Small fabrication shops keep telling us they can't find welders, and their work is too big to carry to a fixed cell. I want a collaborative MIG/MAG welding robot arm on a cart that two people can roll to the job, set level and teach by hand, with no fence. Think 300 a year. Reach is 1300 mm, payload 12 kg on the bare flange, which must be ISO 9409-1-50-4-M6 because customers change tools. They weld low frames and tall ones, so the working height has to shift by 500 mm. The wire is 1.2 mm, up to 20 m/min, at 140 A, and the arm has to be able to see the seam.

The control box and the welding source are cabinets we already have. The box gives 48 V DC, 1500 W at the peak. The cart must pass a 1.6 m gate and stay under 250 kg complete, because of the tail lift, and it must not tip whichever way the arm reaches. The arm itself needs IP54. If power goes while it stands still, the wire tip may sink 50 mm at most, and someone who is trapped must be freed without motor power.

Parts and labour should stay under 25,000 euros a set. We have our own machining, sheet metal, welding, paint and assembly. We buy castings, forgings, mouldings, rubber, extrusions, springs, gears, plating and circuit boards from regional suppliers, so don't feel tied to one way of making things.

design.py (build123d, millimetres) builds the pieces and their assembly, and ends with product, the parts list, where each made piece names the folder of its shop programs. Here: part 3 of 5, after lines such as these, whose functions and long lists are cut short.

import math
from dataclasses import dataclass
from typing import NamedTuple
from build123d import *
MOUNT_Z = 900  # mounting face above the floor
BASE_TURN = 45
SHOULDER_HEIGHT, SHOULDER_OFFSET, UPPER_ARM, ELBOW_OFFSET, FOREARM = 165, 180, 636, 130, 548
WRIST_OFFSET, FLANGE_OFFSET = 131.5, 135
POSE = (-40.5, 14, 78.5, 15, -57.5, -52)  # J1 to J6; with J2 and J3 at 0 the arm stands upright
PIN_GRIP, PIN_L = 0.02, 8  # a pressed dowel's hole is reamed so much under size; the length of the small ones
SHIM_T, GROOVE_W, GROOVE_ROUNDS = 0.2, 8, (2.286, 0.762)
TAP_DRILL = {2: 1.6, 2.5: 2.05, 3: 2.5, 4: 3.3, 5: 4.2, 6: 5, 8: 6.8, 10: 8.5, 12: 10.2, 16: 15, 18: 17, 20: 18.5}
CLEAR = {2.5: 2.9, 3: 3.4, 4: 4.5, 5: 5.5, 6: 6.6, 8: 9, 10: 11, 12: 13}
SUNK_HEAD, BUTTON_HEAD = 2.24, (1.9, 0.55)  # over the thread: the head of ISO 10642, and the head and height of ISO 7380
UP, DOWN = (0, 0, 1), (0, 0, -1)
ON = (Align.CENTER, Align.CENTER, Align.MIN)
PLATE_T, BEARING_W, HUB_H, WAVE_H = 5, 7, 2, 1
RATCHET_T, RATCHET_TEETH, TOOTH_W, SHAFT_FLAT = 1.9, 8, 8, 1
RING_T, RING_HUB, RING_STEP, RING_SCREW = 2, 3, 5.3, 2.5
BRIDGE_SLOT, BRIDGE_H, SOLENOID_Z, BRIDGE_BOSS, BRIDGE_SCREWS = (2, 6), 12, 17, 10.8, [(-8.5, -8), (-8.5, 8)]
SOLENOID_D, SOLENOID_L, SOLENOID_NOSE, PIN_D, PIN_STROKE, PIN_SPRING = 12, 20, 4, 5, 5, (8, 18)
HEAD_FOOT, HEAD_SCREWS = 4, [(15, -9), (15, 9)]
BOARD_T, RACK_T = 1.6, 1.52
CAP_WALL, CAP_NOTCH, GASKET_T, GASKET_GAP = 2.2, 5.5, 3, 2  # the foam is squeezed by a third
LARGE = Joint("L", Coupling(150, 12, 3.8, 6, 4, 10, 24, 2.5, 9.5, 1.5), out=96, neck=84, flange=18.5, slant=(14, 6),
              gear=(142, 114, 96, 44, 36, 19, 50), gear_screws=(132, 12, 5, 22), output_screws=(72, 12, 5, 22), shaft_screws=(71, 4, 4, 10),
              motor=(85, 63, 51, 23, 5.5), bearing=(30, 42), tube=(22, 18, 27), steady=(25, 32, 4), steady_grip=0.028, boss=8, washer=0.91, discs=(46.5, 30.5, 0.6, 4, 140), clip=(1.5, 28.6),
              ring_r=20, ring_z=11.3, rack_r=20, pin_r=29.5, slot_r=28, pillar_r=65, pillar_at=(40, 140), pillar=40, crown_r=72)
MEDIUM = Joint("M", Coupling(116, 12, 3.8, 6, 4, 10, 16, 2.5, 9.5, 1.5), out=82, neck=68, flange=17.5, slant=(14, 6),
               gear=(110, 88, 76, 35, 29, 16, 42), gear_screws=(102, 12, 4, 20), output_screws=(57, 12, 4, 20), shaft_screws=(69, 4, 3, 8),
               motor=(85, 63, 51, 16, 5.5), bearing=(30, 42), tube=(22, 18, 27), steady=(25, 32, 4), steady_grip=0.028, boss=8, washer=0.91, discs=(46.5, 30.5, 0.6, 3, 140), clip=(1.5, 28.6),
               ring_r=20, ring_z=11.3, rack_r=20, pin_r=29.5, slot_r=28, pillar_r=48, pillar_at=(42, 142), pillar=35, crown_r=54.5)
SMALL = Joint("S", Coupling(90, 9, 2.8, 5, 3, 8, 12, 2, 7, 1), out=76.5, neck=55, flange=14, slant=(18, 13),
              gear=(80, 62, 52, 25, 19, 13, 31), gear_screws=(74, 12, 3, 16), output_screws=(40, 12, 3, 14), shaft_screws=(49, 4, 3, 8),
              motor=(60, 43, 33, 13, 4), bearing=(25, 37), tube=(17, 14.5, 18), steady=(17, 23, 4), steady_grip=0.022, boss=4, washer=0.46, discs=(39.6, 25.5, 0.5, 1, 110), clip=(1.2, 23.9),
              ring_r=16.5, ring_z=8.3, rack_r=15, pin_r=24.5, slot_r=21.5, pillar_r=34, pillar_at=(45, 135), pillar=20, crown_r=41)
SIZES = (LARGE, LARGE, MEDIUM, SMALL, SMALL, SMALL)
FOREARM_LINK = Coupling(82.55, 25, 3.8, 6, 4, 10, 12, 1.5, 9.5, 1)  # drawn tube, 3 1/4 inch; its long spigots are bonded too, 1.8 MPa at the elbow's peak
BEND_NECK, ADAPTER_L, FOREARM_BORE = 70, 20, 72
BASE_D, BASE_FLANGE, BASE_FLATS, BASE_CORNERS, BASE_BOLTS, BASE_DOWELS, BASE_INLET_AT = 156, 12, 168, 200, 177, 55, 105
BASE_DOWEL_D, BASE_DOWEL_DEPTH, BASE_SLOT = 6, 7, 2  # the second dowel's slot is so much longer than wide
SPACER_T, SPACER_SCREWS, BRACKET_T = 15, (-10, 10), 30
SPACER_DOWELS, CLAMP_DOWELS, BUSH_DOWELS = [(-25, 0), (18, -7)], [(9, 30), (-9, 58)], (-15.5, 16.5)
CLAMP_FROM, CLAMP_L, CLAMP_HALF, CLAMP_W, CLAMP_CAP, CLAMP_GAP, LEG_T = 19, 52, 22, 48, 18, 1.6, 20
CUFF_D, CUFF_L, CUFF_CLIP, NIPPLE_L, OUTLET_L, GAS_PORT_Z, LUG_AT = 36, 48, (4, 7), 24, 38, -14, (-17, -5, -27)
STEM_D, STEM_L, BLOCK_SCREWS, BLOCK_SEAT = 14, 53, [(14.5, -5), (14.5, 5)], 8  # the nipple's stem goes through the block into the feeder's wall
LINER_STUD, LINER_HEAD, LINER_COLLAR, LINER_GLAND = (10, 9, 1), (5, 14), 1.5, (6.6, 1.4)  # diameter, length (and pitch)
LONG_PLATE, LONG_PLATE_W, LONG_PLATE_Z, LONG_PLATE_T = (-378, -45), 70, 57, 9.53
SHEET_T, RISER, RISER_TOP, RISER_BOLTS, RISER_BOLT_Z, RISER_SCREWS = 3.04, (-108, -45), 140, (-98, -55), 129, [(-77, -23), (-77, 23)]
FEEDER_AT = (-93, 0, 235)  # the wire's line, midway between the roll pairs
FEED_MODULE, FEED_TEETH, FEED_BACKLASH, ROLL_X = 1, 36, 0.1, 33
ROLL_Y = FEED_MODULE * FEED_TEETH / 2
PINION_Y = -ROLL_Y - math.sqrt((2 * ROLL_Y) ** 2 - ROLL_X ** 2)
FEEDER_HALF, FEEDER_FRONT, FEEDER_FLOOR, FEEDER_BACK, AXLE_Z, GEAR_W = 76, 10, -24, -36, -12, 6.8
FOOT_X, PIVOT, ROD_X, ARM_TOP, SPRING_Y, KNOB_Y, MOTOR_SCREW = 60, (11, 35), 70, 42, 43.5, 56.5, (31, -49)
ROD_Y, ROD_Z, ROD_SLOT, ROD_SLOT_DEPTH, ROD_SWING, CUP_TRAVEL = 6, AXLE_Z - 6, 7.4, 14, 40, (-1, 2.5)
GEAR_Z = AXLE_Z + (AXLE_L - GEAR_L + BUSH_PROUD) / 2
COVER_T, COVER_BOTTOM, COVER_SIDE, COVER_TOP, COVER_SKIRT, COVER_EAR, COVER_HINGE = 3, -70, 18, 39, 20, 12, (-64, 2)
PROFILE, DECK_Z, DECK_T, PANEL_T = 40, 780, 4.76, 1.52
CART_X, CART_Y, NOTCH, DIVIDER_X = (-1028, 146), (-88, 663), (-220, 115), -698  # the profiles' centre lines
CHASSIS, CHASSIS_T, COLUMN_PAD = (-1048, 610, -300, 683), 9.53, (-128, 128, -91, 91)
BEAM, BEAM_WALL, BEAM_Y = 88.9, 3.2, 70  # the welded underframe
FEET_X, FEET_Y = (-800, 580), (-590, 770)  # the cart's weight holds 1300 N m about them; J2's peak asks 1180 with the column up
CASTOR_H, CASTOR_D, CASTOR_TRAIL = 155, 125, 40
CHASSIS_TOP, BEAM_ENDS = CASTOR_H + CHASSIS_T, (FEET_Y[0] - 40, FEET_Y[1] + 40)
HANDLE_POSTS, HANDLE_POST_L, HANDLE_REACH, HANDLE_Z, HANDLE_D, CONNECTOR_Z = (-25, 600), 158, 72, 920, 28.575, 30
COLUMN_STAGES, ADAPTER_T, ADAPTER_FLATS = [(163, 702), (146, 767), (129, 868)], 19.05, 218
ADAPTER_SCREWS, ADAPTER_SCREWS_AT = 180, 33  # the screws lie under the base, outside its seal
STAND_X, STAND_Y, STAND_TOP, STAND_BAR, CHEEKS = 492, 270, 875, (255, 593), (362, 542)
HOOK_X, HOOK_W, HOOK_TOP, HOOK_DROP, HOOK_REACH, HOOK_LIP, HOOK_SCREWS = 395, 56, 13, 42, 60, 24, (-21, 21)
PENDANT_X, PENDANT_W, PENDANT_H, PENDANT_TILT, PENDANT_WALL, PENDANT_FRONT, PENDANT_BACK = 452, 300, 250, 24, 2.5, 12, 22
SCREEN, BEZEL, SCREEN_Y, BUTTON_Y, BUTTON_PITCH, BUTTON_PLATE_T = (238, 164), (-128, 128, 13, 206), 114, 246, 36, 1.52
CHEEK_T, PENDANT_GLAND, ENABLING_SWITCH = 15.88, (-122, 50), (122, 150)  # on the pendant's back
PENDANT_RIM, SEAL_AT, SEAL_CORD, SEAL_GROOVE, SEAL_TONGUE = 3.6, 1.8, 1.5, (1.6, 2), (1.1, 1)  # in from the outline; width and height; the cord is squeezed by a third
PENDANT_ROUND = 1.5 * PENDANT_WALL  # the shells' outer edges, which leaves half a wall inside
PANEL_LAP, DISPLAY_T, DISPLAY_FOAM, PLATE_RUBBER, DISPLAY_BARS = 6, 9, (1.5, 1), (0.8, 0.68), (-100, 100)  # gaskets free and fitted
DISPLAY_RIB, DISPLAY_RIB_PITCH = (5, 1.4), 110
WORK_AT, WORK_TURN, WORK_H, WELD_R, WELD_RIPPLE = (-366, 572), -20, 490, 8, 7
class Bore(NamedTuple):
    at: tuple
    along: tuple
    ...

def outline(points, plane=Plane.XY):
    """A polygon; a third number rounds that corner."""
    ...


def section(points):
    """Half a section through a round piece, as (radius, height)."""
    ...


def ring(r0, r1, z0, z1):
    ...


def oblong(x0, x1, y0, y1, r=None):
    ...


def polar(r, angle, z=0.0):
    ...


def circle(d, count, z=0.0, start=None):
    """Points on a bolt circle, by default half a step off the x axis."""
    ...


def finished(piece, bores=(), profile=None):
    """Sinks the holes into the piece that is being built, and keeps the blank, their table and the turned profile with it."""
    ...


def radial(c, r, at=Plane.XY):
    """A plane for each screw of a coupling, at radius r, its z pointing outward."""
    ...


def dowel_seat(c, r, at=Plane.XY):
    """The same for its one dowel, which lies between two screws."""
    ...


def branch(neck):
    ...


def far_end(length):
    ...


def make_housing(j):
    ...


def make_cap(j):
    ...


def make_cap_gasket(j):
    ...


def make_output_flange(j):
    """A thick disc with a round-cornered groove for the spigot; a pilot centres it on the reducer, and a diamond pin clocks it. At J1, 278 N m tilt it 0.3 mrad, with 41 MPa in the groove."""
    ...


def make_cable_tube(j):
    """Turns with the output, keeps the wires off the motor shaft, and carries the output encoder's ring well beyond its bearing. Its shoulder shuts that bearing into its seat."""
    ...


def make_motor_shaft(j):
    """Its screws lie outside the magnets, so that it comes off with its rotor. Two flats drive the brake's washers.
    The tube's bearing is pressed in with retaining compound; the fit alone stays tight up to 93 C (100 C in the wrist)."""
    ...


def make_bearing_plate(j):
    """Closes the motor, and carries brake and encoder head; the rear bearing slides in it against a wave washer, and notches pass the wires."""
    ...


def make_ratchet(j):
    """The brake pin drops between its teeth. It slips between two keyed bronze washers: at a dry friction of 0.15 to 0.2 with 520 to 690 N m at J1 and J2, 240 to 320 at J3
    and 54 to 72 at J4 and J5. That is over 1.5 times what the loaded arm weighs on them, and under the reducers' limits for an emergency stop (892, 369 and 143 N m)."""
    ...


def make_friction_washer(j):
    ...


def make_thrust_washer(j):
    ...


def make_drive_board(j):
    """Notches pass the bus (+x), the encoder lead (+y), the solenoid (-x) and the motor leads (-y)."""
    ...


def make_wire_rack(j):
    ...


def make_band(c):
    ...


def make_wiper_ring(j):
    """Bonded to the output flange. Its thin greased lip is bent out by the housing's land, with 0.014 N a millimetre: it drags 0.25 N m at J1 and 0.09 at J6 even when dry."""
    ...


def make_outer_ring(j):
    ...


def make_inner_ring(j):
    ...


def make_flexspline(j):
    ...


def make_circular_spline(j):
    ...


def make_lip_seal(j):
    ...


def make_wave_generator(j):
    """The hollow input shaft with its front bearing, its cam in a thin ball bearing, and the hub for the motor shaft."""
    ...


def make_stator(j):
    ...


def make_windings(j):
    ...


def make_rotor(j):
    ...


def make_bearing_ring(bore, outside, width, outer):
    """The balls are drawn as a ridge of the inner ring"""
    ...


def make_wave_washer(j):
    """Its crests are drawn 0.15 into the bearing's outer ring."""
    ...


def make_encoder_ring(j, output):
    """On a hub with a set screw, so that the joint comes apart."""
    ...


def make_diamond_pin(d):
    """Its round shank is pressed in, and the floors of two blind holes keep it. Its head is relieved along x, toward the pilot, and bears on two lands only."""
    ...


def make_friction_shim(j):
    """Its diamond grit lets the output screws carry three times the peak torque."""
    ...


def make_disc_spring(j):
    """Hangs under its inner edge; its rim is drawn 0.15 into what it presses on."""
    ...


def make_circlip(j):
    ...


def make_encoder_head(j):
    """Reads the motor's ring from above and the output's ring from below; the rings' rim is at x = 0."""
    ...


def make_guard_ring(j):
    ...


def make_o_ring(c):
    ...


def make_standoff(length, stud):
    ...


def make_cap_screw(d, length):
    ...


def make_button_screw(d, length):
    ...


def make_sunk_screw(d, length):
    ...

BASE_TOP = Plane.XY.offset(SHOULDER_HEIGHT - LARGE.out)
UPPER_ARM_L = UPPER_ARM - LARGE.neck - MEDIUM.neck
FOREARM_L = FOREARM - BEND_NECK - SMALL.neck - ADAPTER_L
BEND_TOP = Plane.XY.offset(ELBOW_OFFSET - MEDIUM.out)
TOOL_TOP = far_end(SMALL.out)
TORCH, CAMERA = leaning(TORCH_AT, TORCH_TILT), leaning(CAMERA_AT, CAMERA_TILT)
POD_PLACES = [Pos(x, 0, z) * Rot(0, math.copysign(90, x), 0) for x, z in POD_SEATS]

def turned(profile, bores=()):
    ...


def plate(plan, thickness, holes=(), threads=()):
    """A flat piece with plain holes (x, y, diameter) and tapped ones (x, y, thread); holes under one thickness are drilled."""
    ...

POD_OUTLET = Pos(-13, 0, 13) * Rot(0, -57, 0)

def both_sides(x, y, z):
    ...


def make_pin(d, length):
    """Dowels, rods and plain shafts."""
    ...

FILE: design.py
# ---- Cart ----
HALF = PROFILE / 2
LEGS = [(CART_X[0], CART_Y[0], 0), (NOTCH[0], CART_Y[0], 90), (CART_X[1], NOTCH[1], 90), (CART_X[1], CART_Y[1], 180), (CART_X[0], CART_Y[1], 270)]
LEG_L, RAIL_Z = DECK_Z - CHASSIS_TOP, DECK_Z - HALF
RAILS = {  # the centre lines that it runs between, and where other rails butt against it: distance, side
    "Back rail": ((CART_X[0], CART_Y[1]), (CART_X[1], CART_Y[1]), [(DIVIDER_X - CART_X[0], 1)]),
    "Front rail": ((CART_X[0], CART_Y[0]), (NOTCH[0], CART_Y[0]), []),
    "Middle rail": ((CART_X[0], NOTCH[1]), (CART_X[1], NOTCH[1]), [(DIVIDER_X - CART_X[0], -1), (NOTCH[0] - CART_X[0], 1)]),
    "End rail": ((CART_X[0], CART_Y[0]), (CART_X[0], CART_Y[1]), [(NOTCH[1] - CART_Y[0], 1)]),
    "Notch rail": ((NOTCH[0], CART_Y[0]), NOTCH, []),
    "Cross rail": ((DIVIDER_X, NOTCH[1]), (DIVIDER_X, CART_Y[1]), []),
}
LIP = 4.3  # of the profiles' slots; a screw's head bears behind it
DECK_LAP = 10
DECKS = {"Left deck": (CART_X[0], DIVIDER_X, NOTCH[1], CART_Y[1]), "Right deck": (DIVIDER_X, CART_X[1], NOTCH[1], CART_Y[1]), "Front deck": (CART_X[0], NOTCH[0], CART_Y[0], NOTCH[1])}
CASTORS = [(x, y) for x in (CHASSIS[0] + 70, FEET_X[1] - 170) for y in (CHASSIS[2] + 50, CHASSIS[3] - 70)]
COLUMN_FOOT_SCREWS = both_sides(110, -BEAM_Y, 0) + both_sides(110, BEAM_Y, 0)
FEET, BEAM_Z, LONG_BEAM_SCREWS, CROSS_BEAM_SCREWS = [(x, y) for x in FEET_X for y in FEET_Y], CASTOR_H - BEAM / 2, (-300, 240), (-270, 200, 620)
BEAM_SCREWS = [(x, y) for x in LONG_BEAM_SCREWS for y in (-BEAM_Y, BEAM_Y)] + [(x, y) for x in FEET_X for y in CROSS_BEAM_SCREWS]
CHASSIS_EARTH, BASE_EARTH = (-230, -250), (40, 0)
CHASSIS_SCREWS = [(x, y) for x, y, _ in LEGS] + [(STAND_X + x, STAND_Y) for x in (-HALF, HALF)]


def profile_plan(cells=1):
    """Slot 8 profile, 40 wide and one or two cells long: its outline, and its corner voids."""
    def turn(points, k, x):
        return [(x + u * round(math.cos(k * math.pi / 2)) - v * round(math.sin(k * math.pi / 2)), u * round(math.sin(k * math.pi / 2)) + v * round(math.cos(k * math.pi / 2))) for u, v in points]

    slot = [(HALF, -4.1), (HALF - LIP, -4.1), (HALF - LIP, -10), (12.5, -10), (7.5, -5)]
    slot += [(u, -v) for u, v in reversed(slot)]
    corner, end = [(HALF, HALF - 1.5), (HALF - 0.4, HALF - 0.4), (HALF - 1.5, HALF)], HALF * (cells - 1)
    rim, voids = [], []
    for k, x in enumerate((end, -end, -end, end)):
        rim += (turn(slot, k, -x) if k % 2 and cells > 1 else []) + turn(slot + corner, k, x)
        voids.append(turn(oblong(12.5, 17.8, 12.5, 17.8), k, x))
    return rim, voids + [oblong(-8, 8, -16, 16)] * (cells > 1)


def cores(cells):
    return [0] if cells == 1 else [-HALF, HALF]


def make_profile(length, bores, cells=1):
    rim, voids = profile_plan(cells)
    with BuildPart() as bar:
        with BuildSketch():
            add(outline(rim))
            add([outline(v) for v in voids], mode=Mode.SUBTRACT)
            with Locations([(x, 0) for x in cores(cells)]):
                Circle(TAP_DRILL[8] / 2, mode=Mode.SUBTRACT)
        extrude(amount=length)
        return finished(bar, bores)


def cross_bolt(z, toward, x=0):
    """Lets an M8 cap screw through a profile, to bear behind the lips of the slot on that side."""
    way = Vector(toward)
    return Bore(Vector(x, 0, z) - way * HALF, way, 13.5, 31)


def end_threads(*ends, cells=1):
    return [Bore((x, 0, z), DOWN if z else UP, 8, 18, "tap") for z in ends for x in cores(cells)]


def rail_place(name):
    a, b, _ = RAILS[name]
    way = (Vector(b) - Vector(a)).normalized()
    return Plane(Vector(*a, RAIL_Z) + way * HALF, UP, way).location


def rail_length(name):
    return math.dist(*RAILS[name][:2]) - PROFILE


def make_rail(name):
    posts = [cross_bolt(y - CART_Y[0] - HALF, (1, 0, 0)) for y in HANDLE_POSTS if name == "End rail"]
    return make_profile(rail_length(name), [*end_threads(0, rail_length(name)), *(cross_bolt(z - HALF, (0, side, 0)) for z, side in RAILS[name][2]), *posts])


def make_leg():
    return make_profile(LEG_L, [*end_threads(0), cross_bolt(LEG_L - HALF, (1, 0, 0)), cross_bolt(LEG_L - HALF, (0, 1, 0))])


def make_handle_post():
    return make_profile(HANDLE_POST_L, [*end_threads(0), cross_bolt(CONNECTOR_Z, (0, 1, 0)), cross_bolt(HANDLE_Z - DECK_Z, (-1, 0, 0))])


def make_end_cap():
    with BuildPart() as cap:
        extrude(outline(oblong(-HALF, HALF, -HALF, HALF, 3)), 4)
        chamfer(cap.faces().sort_by(Axis.Z)[-1].edges(), 1)
        Cylinder(TAP_DRILL[8] / 2 + 0.04, 8, align=(Align.CENTER, Align.CENTER, Align.MAX))
    return cap.part


def make_handle_arm():
    """The tube's axis is z."""
    with BuildPart() as arm:
        extrude(outline([(8.5, -11), (HANDLE_REACH - HALF, -13), (HANDLE_REACH - HALF, 13), (8.5, 11)]), 12, both=True)
        Cylinder(HANDLE_D / 2, 30, mode=Mode.SUBTRACT)
        return finished(arm, [Bore((HANDLE_REACH - HALF, 0, 0), (-1, 0, 0), 8, 18, "tap"), Bore((HANDLE_D / 2 - 0.3, 0, 0), (1, 0, 0), 5, 13, "tap")])


HANDLE_L = HANDLE_POSTS[1] - HANDLE_POSTS[0] + 44
HANDLE_SCREWS = (22, HANDLE_L - 22)


def make_handle_tube():
    r = HANDLE_D / 2
    return turned(ring(r - 2, r, 0, HANDLE_L), [b for z in HANDLE_SCREWS for b in (Bore((r, 0, z), (-1, 0, 0), CLEAR[5], 4), Bore((-r, 0, z), (1, 0, 0), 9, 4))])


def make_tube_plug():
    r = HANDLE_D / 2
    return turned([(0, 1), (r - 4, 1), (r - 4, -10), (r - 1.96, -10), (r - 1.96, 0), (r, 0), (r, 2), (r - 2, 4), (0, 4)])


def make_deck(name):
    """Laps onto the long rails, and stops short of the cross rails."""
    x0, x1, y0, y1 = DECKS[name]
    return plate(oblong(x0 + HALF + 0.5, x1 - HALF - 0.5, y0 + HALF - DECK_LAP, y1 - HALF + DECK_LAP, 2), DECK_T)


def make_side_panel(width):
    """Between two legs' centre lines."""
    return plate(oblong(DECK_LAP - 4, width - DECK_LAP + 4, 0, LEG_L - PROFILE + DECK_LAP, 2), PANEL_T)


def make_chassis():
    """Carries legs and stand, and rolls on four castors; the column's pad stands through it"""
    with BuildPart() as chassis:
        extrude(outline(oblong(*CHASSIS, 10)), CHASSIS_T)
        extrude(outline(oblong(*(v + math.copysign(6, v) for v in COLUMN_PAD), 6)), CHASSIS_T, mode=Mode.SUBTRACT)
        return finished(chassis, [*(Bore((*p, 0), UP, CLEAR[8], CHASSIS_T + 0.5, sink=8 * SUNK_HEAD + 0.4) for p in CHASSIS_SCREWS), *(Bore((*p, 0), UP, 12, CHASSIS_T + 4, "tap") for p in CASTORS),
                                  *(Bore((*p, 0), UP, CLEAR[6], CHASSIS_T + 0.5) for p in BEAM_SCREWS), Bore((*CHASSIS_EARTH, 0), UP, 4, CHASSIS_T + 2, "tap")])


def make_beam(start, end, threads, holes=()):
    """Square tube along z; its y points up"""
    with BuildPart() as beam:
        with BuildSketch(Plane.XY.offset(start)):
            RectangleRounded(BEAM, BEAM, 2 * BEAM_WALL)
            RectangleRounded(BEAM - 2 * BEAM_WALL, BEAM - 2 * BEAM_WALL, BEAM_WALL, mode=Mode.SUBTRACT)
        extrude(amount=end - start)
        return finished(beam, [*(Bore((0, BEAM / 2, z), (0, -1, 0), 6, BEAM_WALL + 2, "tap") for z in threads),
                               *(Bore((0, s * BEAM / 2, z), (0, -s, 0), CLEAR[12], BEAM_WALL + 1) for z in holes for s in (-1, 1))])


def make_long_beam():
    return make_beam(FEET_X[0] + BEAM / 2, FEET_X[1] - BEAM / 2, LONG_BEAM_SCREWS)


def make_cross_beam():
    return make_beam(*BEAM_ENDS, CROSS_BEAM_SCREWS, FEET_Y)


def make_beam_plug():
    inside = BEAM / 2 - BEAM_WALL + 0.1
    with BuildPart() as plug:
        extrude(outline(oblong(-BEAM / 2, BEAM / 2, -BEAM / 2, BEAM / 2, 2 * BEAM_WALL)), 4)
        extrude(outline(oblong(-inside, inside, -inside, inside, BEAM_WALL + 1)), -14)
        extrude(outline(oblong(3 - inside, inside - 3, 3 - inside, inside - 3, 2)), -14, mode=Mode.SUBTRACT)
    return plug.part


def make_column_pad():
    return plate(oblong(*COLUMN_PAD, 6), CHASSIS_T, threads=[(x, y, 8) for x, y, _ in COLUMN_FOOT_SCREWS])


def make_levelling_foot():
    """Screwed down for work, and up to roll the cart"""
    return turned([(0, 0), (40, 0), (40, 6), (12, 18), (12, 28), (6, 28), (6, 178), (0, 178)])


def make_castor_head():
    return turned([(0, -9.9), (8.5, -9.9), (8.5, -7.9), (6, -7.9), (6, -5), (25, -5), (25, 0, 2.5), (6, 0), (6, 25), (0, 25)])


def make_castor_fork():
    """With its brake pedal."""
    axle = CASTOR_D / 2 - CASTOR_H
    with BuildPart() as fork:
        extrude(outline([(-17.5, -5.2), (30, -5.2), (114.5, -35.5), (114.5, -38.5), (30, -22), (CASTOR_TRAIL + 12, axle - 10, 8), (CASTOR_TRAIL - 8, axle - 10, 8)], Plane.XZ), 20.5, both=True)
        extrude(outline([(-20, -7.7), (29.5, -7.7), (114.5, -38.2), (114.5, -110), (-20, -110)], Plane.XZ), 18, both=True, mode=Mode.SUBTRACT)
        revolve(section(ring(0, 25, -7.7, -5.2)))
        Hole(6.1)
        with Locations((CASTOR_TRAIL, 0, axle)):
            Cylinder(4, 47, rotation=(90, 0, 0))
    return fork.part


def make_castor_wheel():
    half, axle = [(4.1, 17.8), (9.2, 17.8), (9.2, 8), (46.25, 8), (46.25, 16), (CASTOR_D / 2, 16, 6.4)], (CASTOR_TRAIL, 0, CASTOR_D / 2 - CASTOR_H)
    with BuildPart() as wheel:
        revolve(outline(half + [(r, -y, *rest) for r, y, *rest in reversed(half)], Plane(axle)), Axis(axle, (0, 1, 0)))
    return wheel.part


def column_plan(width, grooves=True):
    h = width / 2
    side = [(h, 9 - h), *([(h, -2), (h - 1.5, 0), (h, 2)] if grooves else []), (h, h - 9)]
    return [(u * c - v * s, u * s + v * c) for c, s in ((1, 0), (0, 1), (-1, 0), (0, -1)) for u, v in side]


def make_column_stage(k):
    """One tube of the lifting column, whose self-locking screws hold the height that is set."""
    (width, top), foot = COLUMN_STAGES[k], CHASSIS_TOP + 90 * k
    with BuildPart() as stage:
        with BuildSketch(Plane.XY.offset(foot)):
            add(outline(column_plan(width)))
            add(outline(column_plan(width - 9, False)), mode=Mode.SUBTRACT)
        extrude(amount=top - foot - 6 * (k < 2))
        bores = [Bore(Vector(width / 2, y, top - 28).rotate(Axis.Z, a), polar(-1, a), 11, 1.5, "flat") for a in range(0, 360, 90) for y in (-30, 30) if k < 2]  # glide pads' plugs
        if k == 0:
            extrude(outline(oblong(-125, 125, -88, 88, 8), Plane.XY.offset(foot)), 12)
            bores += [Bore((x, y, foot), UP, CLEAR[8], 12, "flat") for x, y, _ in COLUMN_FOOT_SCREWS]
        if k == 2:
            revolve(section(ring(0, 103, top, MOUNT_Z - ADAPTER_T)))
            bores += [Bore(p, DOWN, 8, 13, "tap") for p in circle(ADAPTER_SCREWS, 4, MOUNT_Z - ADAPTER_T, ADAPTER_SCREWS_AT + BASE_TURN)]
        return finished(stage, bores)


def make_column_collar(k):
    width, top = COLUMN_STAGES[k]
    with BuildPart() as collar:
        with BuildSketch(Plane.XY.offset(top - 6)):
            add(outline(column_plan(width + 2, False)))
            add(outline(column_plan(COLUMN_STAGES[k + 1][0], False)), mode=Mode.SUBTRACT)
        extrude(amount=6)
    return collar.part


def make_adapter_plate():
    screws = circle(ADAPTER_SCREWS, 4, ADAPTER_T, ADAPTER_SCREWS_AT)
    with BuildPart() as adapter:
        with BuildSketch():
            RegularPolygon(ADAPTER_FLATS / 2, 8, major_radius=False, rotation=22.5)
        extrude(amount=ADAPTER_T)
        return finished(adapter, [*(Bore(p, DOWN, CLEAR[8], ADAPTER_T + 0.5) for p in screws), *(Bore(p, DOWN, 14, 10, "flat") for p in screws),
                                  *(Bore(p, DOWN, 10, ADAPTER_T + 3, "tap") for p in circle(BASE_BOLTS, 4, ADAPTER_T)),
                                  *(Bore(p, DOWN, BASE_DOWEL_D - PIN_GRIP, 8, "ream") for p in circle(BASE_BOLTS, 2, ADAPTER_T, BASE_DOWELS)), Bore((*BASE_EARTH, ADAPTER_T), DOWN, 4, 9, "tap")])


# ---- Pendant and its stand ----
STAND_BAR_Y, STAND_POST_L = STAND_Y - HALF, STAND_TOP - PROFILE - CHASSIS_TOP
GUSSET_HOLE, GUSSET_SLOT = 20, 18
PENDANT_REST = Location((0, -14, 6), (90 - PENDANT_TILT, 0, 0))  # the lower edge of its back, from the middle of the bar's top
PENDANT_SCREWS = [(s * x, y) for s in (-1, 1) for x, y in (*((PENDANT_W / 2 - 13, y) for y in (15, PENDANT_H / 2, PENDANT_H - 15)), (46, 15), (BUTTON_PITCH / 2, BUTTON_Y + 10))]
DISPLAY_Z, PLATE_Z = PENDANT_FRONT - PENDANT_WALL - DISPLAY_FOAM[1] - DISPLAY_T, PENDANT_FRONT + PLATE_RUBBER[1]  # their backs
BAR_SCREWS = [SCREEN_Y + s * (SCREEN[1] / 2 + PANEL_LAP + 3.3) for s in (-1, 1)]  # their bosses flank the display
BUTTON_PLATE, BUTTON_HOLES = oblong(-52, 52, BUTTON_Y - 18, BUTTON_Y + 18, 5), [(k * BUTTON_PITCH, BUTTON_Y) for k in (0, -1, 1)]
PLATE_SCREWS = [(x, BUTTON_Y + y) for x in (-47, 47) for y in (-13, 13)]


def make_stand_post():
    return make_profile(STAND_POST_L, end_threads(0, STAND_POST_L, cells=2), 2)


def make_stand_bar():
    """Lies flat along the cart's x; its y points up."""
    post = [cross_bolt(STAND_X + x - STAND_BAR[0], (0, -1, 0), HALF) for x in cores(2)]
    return make_profile(STAND_BAR[1] - STAND_BAR[0], post + [cross_bolt(x - STAND_BAR[0], (0, 1, 0), HALF) for x in CHEEKS], 2)


def make_gusset():
    with BuildPart() as gusset:
        extrude(outline([(0, 0), (38, 0), (38, 6), (6, 56), (0, 56)]), 18, both=True)
        extrude(outline(oblong(6, 40, 6, 60)), 14.5, both=True, mode=Mode.SUBTRACT)
        with BuildSketch(Plane.YZ):
            SlotCenterPoint((2 * GUSSET_HOLE - GUSSET_SLOT / 2, 0), (2 * GUSSET_HOLE, 0), CLEAR[6])
        extrude(amount=6, mode=Mode.SUBTRACT)
        return finished(gusset, [Bore((GUSSET_HOLE, 0, 0), (0, 1, 0), CLEAR[6], 7)])


def make_slot_nut():
    with BuildPart() as nut:
        extrude(outline([(-4, -1), (4, -1), (4, -LIP), (8, -LIP), (8, -8), (5, -11), (-5, -11), (-8, -8), (-8, -LIP), (-4, -LIP)], Plane.XZ), 8, both=True)
        return finished(nut, [Bore((0, 0, -1), DOWN, 6, 10, "tap")])

def make_cable_hook():
    """A hook with an upturned lip on the front of the bar, for the pendant's coiled cable."""
    t, low = SHEET_T, -HOOK_DROP
    with BuildPart() as hook:
        extrude(outline([(HOOK_TOP, 0), (low, 0, 2 * t), (low, HOOK_REACH, 2 * t), (low + HOOK_LIP, HOOK_REACH), (low + HOOK_LIP, HOOK_REACH - t), (low + t, HOOK_REACH - t, t),
                         (low + t, t, t), (HOOK_TOP, t)], Plane.YZ), HOOK_W / 2, both=True)
        with Locations([(x, 0, t) for x in HOOK_SCREWS]):
            Hole(CLEAR[6] / 2)
    return hook.part


def make_pendant_cheek():
    """One side of the cradle, across the cart's x; its tongue lies in the bar's front slot. It backs the pendant past the buttons, and hooks its lower edge."""
    front = PENDANT_BACK + PENDANT_FRONT + 0.5
    seat = [(PENDANT_REST * Pos(0, y, z)).position for y, z in ((PENDANT_H - 2, -10), (PENDANT_H - 2, 0), (0, 0), (0, front), (6, front), (6, front + 5), (-8, front + 5))]
    with BuildPart() as cheek:
        extrude(outline([(-38, 0), *((s * 3.8 - HALF, z) for s, z in ((-1, 0), (-1, -4), (1, -4), (1, 0))), (125, 0), (125, 6),
                         *((p.Y, p.Z) for p in seat)], Plane.YZ), CHEEK_T / 2, both=True)
        return finished(cheek, [Bore((0, HALF, 0), UP, 8, 18, "tap")])


def pendant_plan(inset, z=0.0):
    """The pendant's outline, drawn in by inset."""
    w, h, b, r = PENDANT_W / 2 - inset, PENDANT_H - inset, 56 - inset, 14 - inset
    half = [(w, inset, r), (w, h, r), (b, h, 2 + inset), (b, h + 18, r - 6)]
    return outline(half + [(-x, *rest) for x, *rest in reversed(half)], Plane.XY.offset(z))


def pendant_form(depth, inset, pockets, rim=0.0):
    """A drafted half of the pendant from its parting face up, or with inset the room in it; rim thickens the wall toward the parting."""
    top = depth - inset
    with BuildPart() as form:
        loft([pendant_plan(rim or inset), pendant_plan(inset + top * math.tan(math.radians(4.3 if rim else 4)), top)], ruled=True)
        fillet(form.faces().sort_by(Axis.Z)[-1].edges(), PENDANT_ROUND - inset)
        for x, y in pockets:
            with Locations((x, y, PENDANT_WALL - inset)):
                Cone(3.4 + 0.7 * inset, 4 + 0.7 * inset, depth, align=ON, mode=Mode.SUBTRACT)
    return form.part


def pendant_bead(width, height):
    """The tongue or the groove that runs round the parting face."""
    with BuildPart() as bead:
        for side, mode in ((-1, Mode.ADD), (1, Mode.SUBTRACT)):
            loft([pendant_plan(SEAL_AT + side * width / 2), pendant_plan(SEAL_AT + side * (width / 2 - 0.04), height)], ruled=True, mode=mode)
    return bead.part


def pendant_face():
    """The front's outside, with the sunk bezel round the screen and blind holes for the button plate's screws."""
    with BuildPart() as face:
        add(pendant_form(PENDANT_FRONT, 0, []))
        extrude(outline(oblong(*BEZEL, 5), Plane.XY.offset(PENDANT_FRONT - 0.7)), 1, mode=Mode.SUBTRACT)
        with Locations([(*p, PENDANT_FRONT - 8) for p in PLATE_SCREWS]):
            Cone(1.05, 1.15, 8, align=ON, mode=Mode.SUBTRACT)
    return face.part


def pendant_rear():
    """The back's outside; its two ribs lie between the cradle's cheeks."""
    with BuildPart() as rear:
        add(pendant_form(PENDANT_BACK, 0, PENDANT_SCREWS))
        with BuildSketch(Plane.XY.offset(PENDANT_BACK)):
            with Locations((0, PENDANT_H / 2)), GridLocations(CHEEKS[1] - CHEEKS[0] - CHEEK_T - 3, 0, 2, 1):
                Rectangle(2, 180)
        extrude(amount=6, taper=2)
    return rear.part


def make_pendant_front():
    """Its tongue presses the cord into the back's groove. Four ribs and four bosses flank the display."""
    with BuildPart() as room:
        add(pendant_form(PENDANT_FRONT, PENDANT_WALL, []))
        with Locations([(*p, PENDANT_WALL) for p in PLATE_SCREWS]):
            Cone(2.9, 3.1, 8, align=ON, mode=Mode.SUBTRACT)
    with BuildPart() as front:
        add(pendant_face())
        add(room.part, mode=Mode.SUBTRACT)
        add(pendant_bead(SEAL_TONGUE[0], -SEAL_TONGUE[1]))
        with Locations(*PENDANT_SCREWS, *((x, y, DISPLAY_Z) for x in DISPLAY_BARS for y in BAR_SCREWS)):
            Cone(2.9, 3.1, PENDANT_FRONT - 1, align=ON)
            Cone(1.15, 1.05, PENDANT_FRONT - 3, align=ON, mode=Mode.SUBTRACT)
        with BuildSketch(Plane((0, SCREEN_Y, PENDANT_FRONT - PENDANT_WALL))):
            with GridLocations(SCREEN[0] + 2 * (PANEL_LAP + 0.1) + DISPLAY_RIB[0], DISPLAY_RIB_PITCH, 2, 2):
                Rectangle(*DISPLAY_RIB)
        extrude(amount=-6, taper=1)
        with BuildSketch():
            with Locations((0, SCREEN_Y)):
                RectangleRounded(*SCREEN, 2)
            with Locations(BUTTON_HOLES):
                Circle(8.1)
        extrude(amount=PENDANT_FRONT, mode=Mode.SUBTRACT)
    return front.part


def make_pendant_back():
    with BuildPart() as back:
        add(pendant_rear())
        add(pendant_form(PENDANT_BACK, PENDANT_WALL, PENDANT_SCREWS, PENDANT_RIM), mode=Mode.SUBTRACT)
        add(pendant_bead(*SEAL_GROOVE), mode=Mode.SUBTRACT)
        with Locations(PENDANT_SCREWS):
            Hole(1.6)
        with Locations(PENDANT_GLAND, ENABLING_SWITCH):
            Hole(8.1)
    return back.part


def make_pendant_seal():
    path = pendant_plan(SEAL_AT).outer_wire()
    with BuildPart() as seal:
        with BuildSketch(Plane(path @ 0, UP, path % 0)):
            Circle(SEAL_CORD / 2)
        sweep(path=path)
    return seal.part


def make_button_plate(thickness=BUTTON_PLATE_T):
    return plate(BUTTON_PLATE, thickness, [*((*p, 16.2) for p in BUTTON_HOLES), *((*p, 3.2) for p in PLATE_SCREWS)])


def make_plate_gasket():
    return make_button_plate(PLATE_RUBBER[0])


def screen_plan(grow):
    w, h = SCREEN[0] / 2 + grow, SCREEN[1] / 2 + grow
    return oblong(-w, w, SCREEN_Y - h, SCREEN_Y + h, 2)


def make_touch_panel():
    return plate(screen_plan(PANEL_LAP), DISPLAY_T)


def make_display_gasket():
    with BuildPart() as gasket:
        extrude(outline(screen_plan(PANEL_LAP)), DISPLAY_FOAM[0])
        extrude(outline(screen_plan(0.5)), DISPLAY_FOAM[0], mode=Mode.SUBTRACT)
    return gasket.part


def make_display_bar():
    """Lies across the display's back, presses it on to its gasket, and takes touches and knocks."""
    return plate(oblong(-6, 6, BAR_SCREWS[0] - 5, BAR_SCREWS[1] + 5, 3), PANEL_T, [(0, y, 3.2) for y in BAR_SCREWS])


def make_button(thread, length, head, height):
    """A panel button or socket; the panel's face is at z = 0."""
    return turned([(0, -length), (thread / 2, -length), (thread / 2, 0), (head / 2, 0), (head / 2, height - 0.6), (head / 2 - 0.6, height), (head / 2 - 1.6, height),
                   (head / 2 - 1.6, height - 0.5), (0, height - 0.5)])


def make_stop_knob():
    return turned([(0, 7.5), (8, 7.5), (8, 12), (14, 13), (14, 21), (11, 24), (0, 25)])


def make_gland(thread, cable, inside, outside):
    """Drawn shut on its cable."""
    r = thread / 2
    with BuildPart() as gland:
        revolve(section([(cable / 2, -inside), (r, -inside), (r, 0), (r + 1, 0), (r + 1, outside - 7), (r - 2, outside), (cable / 2, outside)]))
        for z, h in ((0, 5), (outside - 15, 7)):
            with BuildSketch(Plane.XY.offset(z)):
                RegularPolygon(r + 2, 6, major_radius=False)
                Circle(r - 1, mode=Mode.SUBTRACT)
            extrude(amount=h)
    return gland.part


# ---- Test piece ----
def make_test_piece(thick=12, foot=16):
    """A tee of plate on a foot, with a rippled fillet weld."""
    ripples = [(WELD_R - dip, z + up) for z in range(foot, foot + WORK_H, WELD_RIPPLE) for dip, up in ((1, 0), (0, 2))]
    with BuildPart() as work:
        extrude(outline(oblong(-102, 102, -160, 58, 2)), foot)
        extrude(outline([(-76, thick), (-76, 0), (5, 0), (5, -110), (5 + thick, -110), (5 + thick, 0), (76, 0), (76, thick)]), foot + WORK_H)
        revolve(Location((5, 0), 180) * section([(0, foot), *ripples, (WELD_R - 1, foot + WORK_H), (0, foot + WORK_H)]), Axis((5, 0, 0), UP), 90)
        return finished(work, [*(Bore((x, y, 0), UP, 13, foot + 1) for x in (-86, 86) for y in (-144, 42)), *(Bore((x, 0, WORK_H - 22), (0, 1, 0), 10, thick + 1) for x in (-50, 50))])


# ---- Where the joints stand: z along the axis toward the cap, x along the branch ----
def frame(origin, x, z):
    return Plane(origin, x, z).location


BASE = Pos(0, 0, MOUNT_Z) * Rot(0, 0, BASE_TURN)
J1 = Pos(0, 0, MOUNT_Z + SHOULDER_HEIGHT) * Rot(0, 0, POSE[0] - 90)
J2 = J1 * frame((SHOULDER_OFFSET, 0, 0), UP, (1, 0, 0)) * Rot(0, 0, POSE[1])
J3 = J2 * Pos(UPPER_ARM, 0, 0) * Rot(0, 0, 180)
BEND = J3 * Pos(0, 0, -ELBOW_OFFSET) * Rot(0, 0, 180 + POSE[2])
J4 = BEND * frame((FOREARM, 0, 0), (-1, 0, 0), DOWN)
J5 = J4 * Rot(0, 0, -POSE[3]) * frame((0, 0, -WRIST_OFFSET), UP, (1, 0, 0))
J6 = J5 * Rot(0, 0, POSE[4]) * frame((0, 0, -WRIST_OFFSET), UP, (-1, 0, 0))
TOOL = J6 * Rot(180, 0, 0) * Rot(0, 0, POSE[5])
JOINTS = (J1, J2, J3, J4, J5, J6)
OUTPUTS = [at * seat.location for at, seat in ((BASE, BASE_TOP), (J1, branch(LARGE.neck)), (BEND, BEND_TOP), (J5, branch(SMALL.neck)), (J6, branch(SMALL.neck)), (TOOL, TOOL_TOP))]
UPPER = J2 * branch(LARGE.neck).location
FORE = BEND * branch(BEND_NECK).location
ADAPTER = J4 * branch(SMALL.neck).location
MOUNT = BEND * frame((0, 0, 0), (-1, 0, 0), (0, -1, 0))
FEEDER = MOUNT * Pos(FEEDER_AT) * Rot(90, 0, 0)
OUTLET, INLET = FEEDER * frame((-FEEDER_HALF - OUTLET_L, 0, 0), (0, -1, 0), (-1, 0, 0)), FEEDER * frame((FEEDER_HALF, 0, 0), UP, (1, 0, 0))
GUN, EYE = TOOL * TORCH, TOOL * CAMERA
PODS = [GUN * place for place in POD_PLACES]
PENDANT = Pos(PENDANT_X, STAND_BAR_Y, STAND_TOP) * PENDANT_REST * Pos(0, 0, PENDANT_BACK)
GUSSETS = [frame((STAND_X + x, STAND_BAR_Y, STAND_TOP - PROFILE), (0, -1, 0), (1, 0, 0)) for x in cores(2)]
GUSSET_SEATS = [g * p for g in GUSSETS for p in (frame((GUSSET_HOLE, 0, 0), (1, 0, 0), (0, 1, 0)), frame((0, 2 * GUSSET_HOLE, 0), UP, (1, 0, 0)))]
HOOK = frame((HOOK_X, STAND_BAR_Y - PROFILE, STAND_TOP - HALF), (1, 0, 0), (0, -1, 0))
HOOK_SEATS = [HOOK * Location((x, 0, 0), 90) for x in HOOK_SCREWS]
RAIL_PLACES = [(name, rail_place(name)) for name in RAILS] + [("Cross rail", Pos(CART_X[1] - DIVIDER_X, 0, 0) * rail_place("Cross rail"))]
WORK = Pos(*WORK_AT, DECK_Z + DECK_T) * Rot(0, 0, WORK_TURN)
FLIP = Rot(180, 0, 0)


def lift(z):
    return Pos(0, 0, z)


def facing(at, way):
    """A screw's place: its head lies toward way."""
    return Plane(at, z_dir=way).location


def meshed(driver, turn, follower):
    """How far a feed gear is turned for its teeth to fall into its driver's gaps."""
    line = math.degrees(math.atan2(follower[1] - driver[1], follower[0] - driver[0]))
    return 2 * line + 180 - turn + 180 / FEED_TEETH


ROLL_CENTRES = [(s * ROLL_X, y) for y in (-ROLL_Y, ROLL_Y) for s in (-1, 1)]
ROLL_TURNS = [meshed((0, PINION_Y), 0, c) for c in ROLL_CENTRES[:2]]
ROLL_TURNS += [meshed(a, turn, b) for a, turn, b in zip(ROLL_CENTRES, ROLL_TURNS, ROLL_CENTRES[2:])]
ROLLS = [FEEDER * Location((*c, GEAR_Z), turn) for c, turn in zip(ROLL_CENTRES, ROLL_TURNS)]
PINION = FEEDER * Pos(0, PINION_Y, AXLE_Z + 0.1)
RODS = [FEEDER * frame(p, UP, (0, 1, 0)) for p in both_sides(ROD_X, 0, ROD_Z)]
COVER_PIVOTS = [FEEDER * facing(p, (p[0], 0, 0)) for p in both_sides(FEEDER_HALF, *COVER_HINGE)]
GUIDE, UNIONS = PODS[0] * POD_OUTLET, [OUTLET * lift(NIPPLE_L), GUN * FLIP]
MOUNT_DOWELS = [*(TOOL * Pos(*p, FLANGE_OFFSET + SPACER_T) for p in SPACER_DOWELS), *(GUN * facing((CLAMP_HALF, *p), (1, 0, 0)) for p in CLAMP_DOWELS)]
BARB, LUG = OUTLET * facing((0, -13, GAS_PORT_Z), (0, -1, 0)), OUTLET * facing(LUG_AT, (-1, 0, 0))
LINER = OUTLET * lift(-STEM_L - LINER_STUD[1]) * FLIP
RISER_SEATS = [MOUNT * facing((x, s * LONG_PLATE_W / 2, RISER_BOLT_Z), (0, s, 0)) for s in (-1, 1) for x in RISER_BOLTS]
CASTOR_SEATS = [Pos(*p, CASTOR_H) for p in CASTORS]
HANDLE = frame((CART_X[0] - HANDLE_REACH, HANDLE_POSTS[0] - HANDLE_SCREWS[0], HANDLE_Z), (1, 0, 0), (0, 1, 0))
PENDANT_REAR = PENDANT * Rot(0, 180, 0)
BUTTONS = [PENDANT * Pos(*p, PLATE_Z + BUTTON_PLATE_T) for p in BUTTON_HOLES]
PENDANT_INLET, ENABLE = (PENDANT_REAR * Pos(*p, PENDANT_BACK) for p in (PENDANT_GLAND, ENABLING_SWITCH))
FRAME_SCREWS = {
    "rails": [at * end for name, at in RAIL_PLACES for end in (lift(-LIP) * FLIP, lift(rail_length(name) + LIP))],
    "handle posts": [Pos(CART_X[0], y, DECK_Z - LIP) * FLIP for y in HANDLE_POSTS],
    "handle": [facing((CART_X[0] - HALF + LIP, y, HANDLE_Z), (1, 0, 0)) for y in HANDLE_POSTS],
    "stand": [Pos(STAND_X + x, STAND_Y, STAND_TOP - PROFILE + LIP) for x in cores(2)],
    "cheeks": [Pos(x, STAND_Y, STAND_TOP - LIP) * FLIP for x in CHEEKS],
    "adapter": [BASE * Pos(p) for p in circle(ADAPTER_SCREWS, 4, -10, ADAPTER_SCREWS_AT)],
}

# The couplings from the base out, each at its sleeve's mouth
COUPLINGS = {f"J{k + 1}": (j.tag, j.link, at) for k, (j, at) in enumerate(zip(SIZES, OUTPUTS))}
COUPLINGS.update({"arm root": ("L", LARGE.link, UPPER), "arm end": ("M", MEDIUM.link, UPPER * far_end(UPPER_ARM_L).location), "forearm root": ("F", FOREARM_LINK, FORE),
                  "forearm end": ("F", FOREARM_LINK, FORE * far_end(FOREARM_L).location), "adapter": ("S", SMALL.link, ADAPTER)})


def coupling_seats(name):
    """Each piece of a coupling, with its places."""
    tag, c, at = COUPLINGS[name]
    return {f"{'Grey band' if name in ('J2', 'adapter') else 'Band'} {tag}": [at], f"O-ring {tag}": [at * lift(c.cord_at)],
            f"Coupling screw M{c.thread}": [at * p.location for p in radial(c, c.seat - 0.2)], f"Coupling pin {c.thread}": [at * dowel_seat(c, c.seat - 0.4 - PIN_L).location]}


def joint_seats(k):
    """Each piece of joint k, with its places. The elbow shares the shoulder's brake and encoders; J6 has a faster gear set (T)."""
    j = SIZES[k]
    size, rear, gear = j.tag, "LLLSSS"[k], "LLMSST"[k]
    face, stack, deck, flange = lift(j.face_z), lift(j.stack_z), lift(j.deck_z), JOINTS[k].inverse() * OUTPUTS[k]
    bridge, head = deck * Pos(-j.pin_r, 0), deck * Rot(0, 0, 90) * Pos(j.ring_r, 0)
    pcd, count, thread, _ = j.gear_screws
    seats = {
        f"Housing {size}": [Pos()], f"Cap {size}": [Pos()], f"Cap gasket {size}": [j.rim().location], "Cap screw": j.pillars(j.top_z - CAP_NOTCH),
        f"Output flange {size}": [flange], f"Wiper ring {size}": [flange], f"Cable tube {size}": [flange * lift(j.link.depth)], f"Friction shim {size}": [flange * lift(j.flange - SHIM_T)],
        f"Output screw {size}": [flange * Pos(p) * FLIP for p in circle(*j.output_screws[:2], j.link.depth - j.boss)], f"Crossed roller inner ring {gear}": [flange * lift(j.flange)],
        f"Output pin {j.link.thread}": [flange * Pos(j.output_screws[0] / 2, 0, j.flange - SHIM_T)],
        f"Reducer screw {size}": [Pos(p) * FLIP for p in circle(pcd, count, j.face_z + thread + 2, 0)],
        **{f"{part} {gear}": [face] for part in ("Crossed roller outer ring", "Flexspline", "Circular spline", "Wave generator")},
        f"Lip seal {gear}": [lift(j.back_z - 4)], f"Stator {size}": [stack], f"Windings {size}": [stack], f"Rotor {size}": [stack],
        f"Motor shaft {size}": [lift(j.hub_z)], f"Shaft screw {size}": [Pos(p) for p in circle(*j.shaft_screws[:2], j.hub_z + j.shaft_screws[2])],
        f"Bearing plate {size}": [lift(j.plate_z)], f"Bearing inner ring {rear}": [lift(j.plate_z)], f"Bearing outer ring {rear}": [lift(j.plate_z)],
        f"Wave washer {rear}": [lift(j.plate_z - WAVE_H)], f"Tube bearing inner ring {rear}": [lift(j.steady_z)], f"Tube bearing outer ring {rear}": [lift(j.steady_z)],
        f"Friction washer {rear}": [deck * lift(HUB_H)], f"Ratchet {rear}": [lift(j.ratchet_z)], f"Thrust washer {rear}": [lift(j.ratchet_z + RATCHET_T)],
        f"Disc spring {rear}": [lift(j.clip_z - n * j.discs[2]) for n in reversed(range(j.discs[3]))], f"Circlip {rear}": [lift(j.clip_z)],
        "Brake bridge": [bridge], "Bridge screw": [bridge * Pos(*p, BRIDGE_H) for p in BRIDGE_SCREWS], "Brake solenoid": [bridge * lift(SOLENOID_Z)],
        "Brake pin": [bridge * lift(SOLENOID_Z)], "Brake spring": [bridge * lift(SOLENOID_Z + PIN_SPRING[0])],
        f"Motor encoder ring {rear}": [deck * lift(j.ring_z)], f"Output encoder ring {rear}": [deck * lift(j.ring_z + RING_STEP)],
        **{f"{side} ring screw": [deck * facing((0, -bore / 2 - RING_SCREW, j.ring_z + z + RING_T + RING_HUB / 2), (0, -1, 0))] for side, bore, z in zip(("Motor", "Output"), j.ring_bores, (0, RING_STEP))},
        f"Encoder head {rear}": [head], "Encoder screw": [head * Pos(*p, HEAD_FOOT - 0.5) for p in HEAD_SCREWS],
        f"Board standoff {rear}": j.pillars(j.deck_z), f"Drive board {size}": [lift(j.board_z)], f"Guard ring {rear}": [lift(j.board_z)],
        f"Rack standoff {size}": j.pillars(j.board_z + BOARD_T), f"Wire rack {size}": [lift(j.rack_z)],
    }
    return {piece: [JOINTS[k] * p for p in places] for piece, places in seats.items()}


SEATS = {**{k: joint_seats(k) for k in range(6)}, **{name: coupling_seats(name) for name in COUPLINGS}}


def fitted(name, piece):
    """The copies of a piece in all joints or couplings."""
    return [place * piece for seats in SEATS.values() for place in seats.get(name, [])]


def placed(piece, places):
    return [place * piece for place in places]


def named(where, *kinds):
    """The names of the copies of these kinds of piece in one joint (by its number) or coupling (by its name)."""
    before, names = list(SEATS.values())[:list(SEATS).index(where)], []
    for kind in kinds:
        for piece, places in SEATS[where].items():
            if kind in (piece, piece[:-2], piece[:-3]):
                start = sum(len(seats.get(piece, [])) for seats in before)
                names += [f"{piece}-{start + n + 1}" for n in range(len(places))]
    return names


def several(piece, last, first=1):
    return [f"{piece}-{n}" for n in range(first, last + 1)]


def point(place, *at):
    return [round(v, 3) for v in (place * Pos(*at)).position]


def way(place, *along):
    return [round(v, 6) for v in ((place * Pos(*(along or UP))).position - place.position).normalized()]


if __name__ == "__main__":
    assembly = Compound(children=[
        *fitted("Housing L", make_housing(LARGE)),  # Housing L
        *fitted("Cap L", make_cap(LARGE)),  # Cap L
        *fitted("Cap gasket L", make_cap_gasket(LARGE)),  # Cap gasket L
        *fitted("Output flange L", make_output_flange(LARGE)),  # Output flange L
        *fitted("Cable tube L", make_cable_tube(LARGE)),  # Cable tube L
        *fitted("Motor shaft L", make_motor_shaft(LARGE)),  # Motor shaft L
        *fitted("Bearing plate L", make_bearing_plate(LARGE)),  # Bearing plate L
        *fitted("Drive board L", make_drive_board(LARGE)),  # Drive board L
        *fitted("Wire rack L", make_wire_rack(LARGE)),  # Wire rack L
        *fitted("Stator L", make_stator(LARGE)),  # Stator L
        *fitted("Windings L", make_windings(LARGE)),  # Windings L
        *fitted("Rotor L", make_rotor(LARGE)),  # Rotor L
        *fitted("Friction shim L", make_friction_shim(LARGE)),  # Friction shim L
        *fitted("Wiper ring L", make_wiper_ring(LARGE)),  # Wiper ring L
        *fitted("Band L", make_band(LARGE.link)),  # Band L
        *fitted("O-ring L", make_o_ring(LARGE.link)),  # O-ring L
        *fitted("Output screw L", make_cap_screw(*LARGE.output_screws[2:])),  # Output screw L
        *fitted("Reducer screw L", make_cap_screw(*LARGE.gear_screws[2:])),  # Reducer screw L
        *fitted("Shaft screw L", make_button_screw(*LARGE.shaft_screws[2:])),  # Shaft screw L
        *fitted("Rack standoff L", make_standoff(LARGE.pillar, 6)),  # Rack standoff L
        *fitted("Housing M", make_housing(MEDIUM)),  # Housing M
        *fitted("Cap M", make_cap(MEDIUM)),  # Cap M
        *fitted("Cap gasket M", make_cap_gasket(MEDIUM)),  # Cap gasket M
        *fitted("Output flange M", make_output_flange(MEDIUM)),  # Output flange M
        *fitted("Cable tube M", make_cable_tube(MEDIUM)),  # Cable tube M
        *fitted("Motor shaft M", make_motor_shaft(MEDIUM)),  # Motor shaft M
        *fitted("Bearing plate M", make_bearing_plate(MEDIUM)),  # Bearing plate M
        *fitted("Drive board M", make_drive_board(MEDIUM)),  # Drive board M
        *fitted("Wire rack M", make_wire_rack(MEDIUM)),  # Wire rack M
        *fitted("Stator M", make_stator(MEDIUM)),  # Stator M
        *fitted("Windings M", make_windings(MEDIUM)),  # Windings M
        *fitted("Rotor M", make_rotor(MEDIUM)),  # Rotor M
        *fitted("Friction shim M", make_friction_shim(MEDIUM)),  # Friction shim M
        *fitted("Wiper ring M", make_wiper_ring(MEDIUM)),  # Wiper ring M
        *fitted("Band M", make_band(MEDIUM.link)),  # Band M
        *fitted("O-ring M", make_o_ring(MEDIUM.link)),  # O-ring M
        *fitted("Output screw M", make_cap_screw(*MEDIUM.output_screws[2:])),  # Output screw M
        *fitted("Reducer screw M", make_cap_screw(*MEDIUM.gear_screws[2:])),  # Reducer screw M
        *fitted("Shaft screw M", make_button_screw(*MEDIUM.shaft_screws[2:])),  # Shaft screw M
        *fitted("Rack standoff M", make_standoff(MEDIUM.pillar, 6)),  # Rack standoff M
        *fitted("Housing S", make_housing(SMALL)),  # Housing S
        *fitted("Cap S", make_cap(SMALL)),  # Cap S
        *fitted("Cap gasket S", make_cap_gasket(SMALL)),  # Cap gasket S
        *fitted("Output flange S", make_output_flange(SMALL)),  # Output flange S
        *fitted("Cable tube S", make_cable_tube(SMALL)),  # Cable tube S
        *fitted("Motor shaft S", make_motor_shaft(SMALL)),  # Motor shaft S
        *fitted("Bearing plate S", make_bearing_plate(SMALL)),  # Bearing plate S
        *fitted("Drive board S", make_drive_board(SMALL)),  # Drive board S
        *fitted("Wire rack S", make_wire_rack(SMALL)),  # Wire rack S
        *fitted("Stator S", make_stator(SMALL)),  # Stator S
        *fitted("Windings S", make_windings(SMALL)),  # Windings S
        *fitted("Rotor S", make_rotor(SMALL)),  # Rotor S
        *fitted("Friction shim S", make_friction_shim(SMALL)),  # Friction shim S
        *fitted("Wiper ring S", make_wiper_ring(SMALL)),  # Wiper ring S
        *fitted("Band S", make_band(SMALL.link)),  # Band S
        *fitted("O-ring S", make_o_ring(SMALL.link)),  # O-ring S
        *fitted("Output screw S", make_cap_screw(*SMALL.output_screws[2:])),  # Output screw S
        *fitted("Reducer screw S", make_cap_screw(*SMALL.gear_screws[2:])),  # Reducer screw S
        *fitted("Shaft screw S", make_button_screw(*SMALL.shaft_screws[2:])),  # Shaft screw S
        *fitted("Rack standoff S", make_standoff(SMALL.pillar, 6)),  # Rack standoff S
        *fitted("Crossed roller outer ring L", make_outer_ring(LARGE)),  # Crossed roller outer ring L
        *fitted("Crossed roller inner ring L", make_inner_ring(LARGE)),  # Crossed roller inner ring L
        *fitted("Flexspline L", make_flexspline(LARGE)),  # Flexspline L
        *fitted("Circular spline L", make_circular_spline(LARGE)),  # Circular spline L
        *fitted("Wave generator L", make_wave_generator(LARGE)),  # Wave generator L
        *fitted("Lip seal L", make_lip_seal(LARGE)),  # Lip seal L
        *fitted("Crossed roller outer ring M", make_outer_ring(MEDIUM)),  # Crossed roller outer ring M
        *fitted("Crossed roller inner ring M", make_inner_ring(MEDIUM)),  # Crossed roller inner ring M
        *fitted("Flexspline M", make_flexspline(MEDIUM)),  # Flexspline M
        *fitted("Circular spline M", make_circular_spline(MEDIUM)),  # Circular spline M
        *fitted("Wave generator M", make_wave_generator(MEDIUM)),  # Wave generator M
        *fitted("Lip seal M", make_lip_seal(MEDIUM)),  # Lip seal M
        *fitted("Crossed roller outer ring S", make_outer_ring(SMALL)),  # Crossed roller outer ring S
        *fitted("Crossed roller inner ring S", make_inner_ring(SMALL)),  # Crossed roller inner ring S
        *fitted("Flexspline S", make_flexspline(SMALL)),  # Flexspline S
        *fitted("Circular spline S", make_circular_spline(SMALL)),  # Circular spline S
        *fitted("Wave generator S", make_wave_generator(SMALL)),  # Wave generator S
        *fitted("Lip seal S", make_lip_seal(SMALL)),  # Lip seal S
        *fitted("Crossed roller outer ring T", make_outer_ring(SMALL)),  # Crossed roller outer ring T
        *fitted("Crossed roller inner ring T", make_inner_ring(SMALL)),  # Crossed roller inner ring T
        *fitted("Flexspline T", make_flexspline(SMALL)),  # Flexspline T
        *fitted("Circular spline T", make_circular_spline(SMALL)),  # Circular spline T
        *fitted("Wave generator T", make_wave_generator(SMALL)),  # Wave generator T
        *fitted("Lip seal T", make_lip_seal(SMALL)),  # Lip seal T
        *fitted("Bearing inner ring L", make_bearing_ring(*LARGE.bearing, BEARING_W, 0)),  # Bearing inner ring L
        *fitted("Bearing outer ring L", make_bearing_ring(*LARGE.bearing, BEARING_W, 1)),  # Bearing outer ring L
        *fitted("Tube bearing inner ring L", make_bearing_ring(*LARGE.steady, 0)),  # Tube bearing inner ring L
        *fitted("Tube bearing outer ring L", make_bearing_ring(*LARGE.steady, 1)),  # Tube bearing outer ring L
        *fitted("Wave washer L", make_wave_washer(LARGE)),  # Wave washer L
        *fitted("Thrust washer L", make_thrust_washer(LARGE)),  # Thrust washer L
        *fitted("Friction washer L", make_friction_washer(LARGE)),  # Friction washer L
        *fitted("Ratchet L", make_ratchet(LARGE)),  # Ratchet L
        *fitted("Disc spring L", make_disc_spring(LARGE)),  # Disc spring L
        *fitted("Circlip L", make_circlip(LARGE)),  # Circlip L
        *fitted("Motor encoder ring L", make_encoder_ring(LARGE, 0)),  # Motor encoder ring L
        *fitted("Output encoder ring L", make_encoder_ring(LARGE, 1)),  # Output encoder ring L
        *fitted("Encoder head L", make_encoder_head(LARGE)),  # Encoder head L
        *fitted("Board standoff L", make_standoff(LARGE.standoff, 10)),  # Board standoff L
        *fitted("Guard ring L", make_guard_ring(LARGE)),  # Guard ring L
        *fitted("Grey band L", make_band(LARGE.link)),  # Grey band L
        *fitted("Bearing inner ring S", make_bearing_ring(*SMALL.bearing, BEARING_W, 0)),  # Bearing inner ring S
        *fitted("Bearing outer ring S", make_bearing_ring(*SMALL.bearing, BEARING_W, 1)),  # Bearing outer ring S
        *fitted("Tube bearing inner ring S", make_bearing_ring(*SMALL.steady, 0)),  # Tube bearing inner ring S
        *fitted("Tube bearing outer ring S", make_bearing_ring(*SMALL.steady, 1)),  # Tube bearing outer ring S
        *fitted("Wave washer S", make_wave_washer(SMALL)),  # Wave washer S
        *fitted("Thrust washer S", make_thrust_washer(SMALL)),  # Thrust washer S
        *fitted("Friction washer S", make_friction_washer(SMALL)),  # Friction washer S
        *fitted("Ratchet S", make_ratchet(SMALL)),  # Ratchet S
        *fitted("Disc spring S", make_disc_spring(SMALL)),  # Disc spring S
        *fitted("Circlip S", make_circlip(SMALL)),  # Circlip S
        *fitted("Motor encoder ring S", make_encoder_ring(SMALL, 0)),  # Motor encoder ring S
        *fitted("Output encoder ring S", make_encoder_ring(SMALL, 1)),  # Output encoder ring S
        *fitted("Encoder head S", make_encoder_head(SMALL)),  # Encoder head S
        *fitted("Board standoff S", make_standoff(SMALL.standoff, 10)),  # Board standoff S
        *fitted("Guard ring S", make_guard_ring(SMALL)),  # Guard ring S
        *fitted("Grey band S", make_band(SMALL.link)),  # Grey band S
        *fitted("Band F", make_band(FOREARM_LINK)),  # Band F
        *fitted("O-ring F", make_o_ring(FOREARM_LINK)),  # O-ring F
        *fitted("Coupling screw M4", make_sunk_screw(4, LARGE.link.screw)),  # Coupling screw M4
        *fitted("Coupling screw M3", make_sunk_screw(3, SMALL.link.screw)),  # Coupling screw M3
        *fitted("Coupling pin 4", make_pin(4, PIN_L)),  # Coupling pin 4
        *fitted("Coupling pin 3", make_pin(3, PIN_L)),  # Coupling pin 3
        *fitted("Output pin 4", make_diamond_pin(4)),  # Output pin 4
        *fitted("Output pin 3", make_diamond_pin(3)),  # Output pin 3
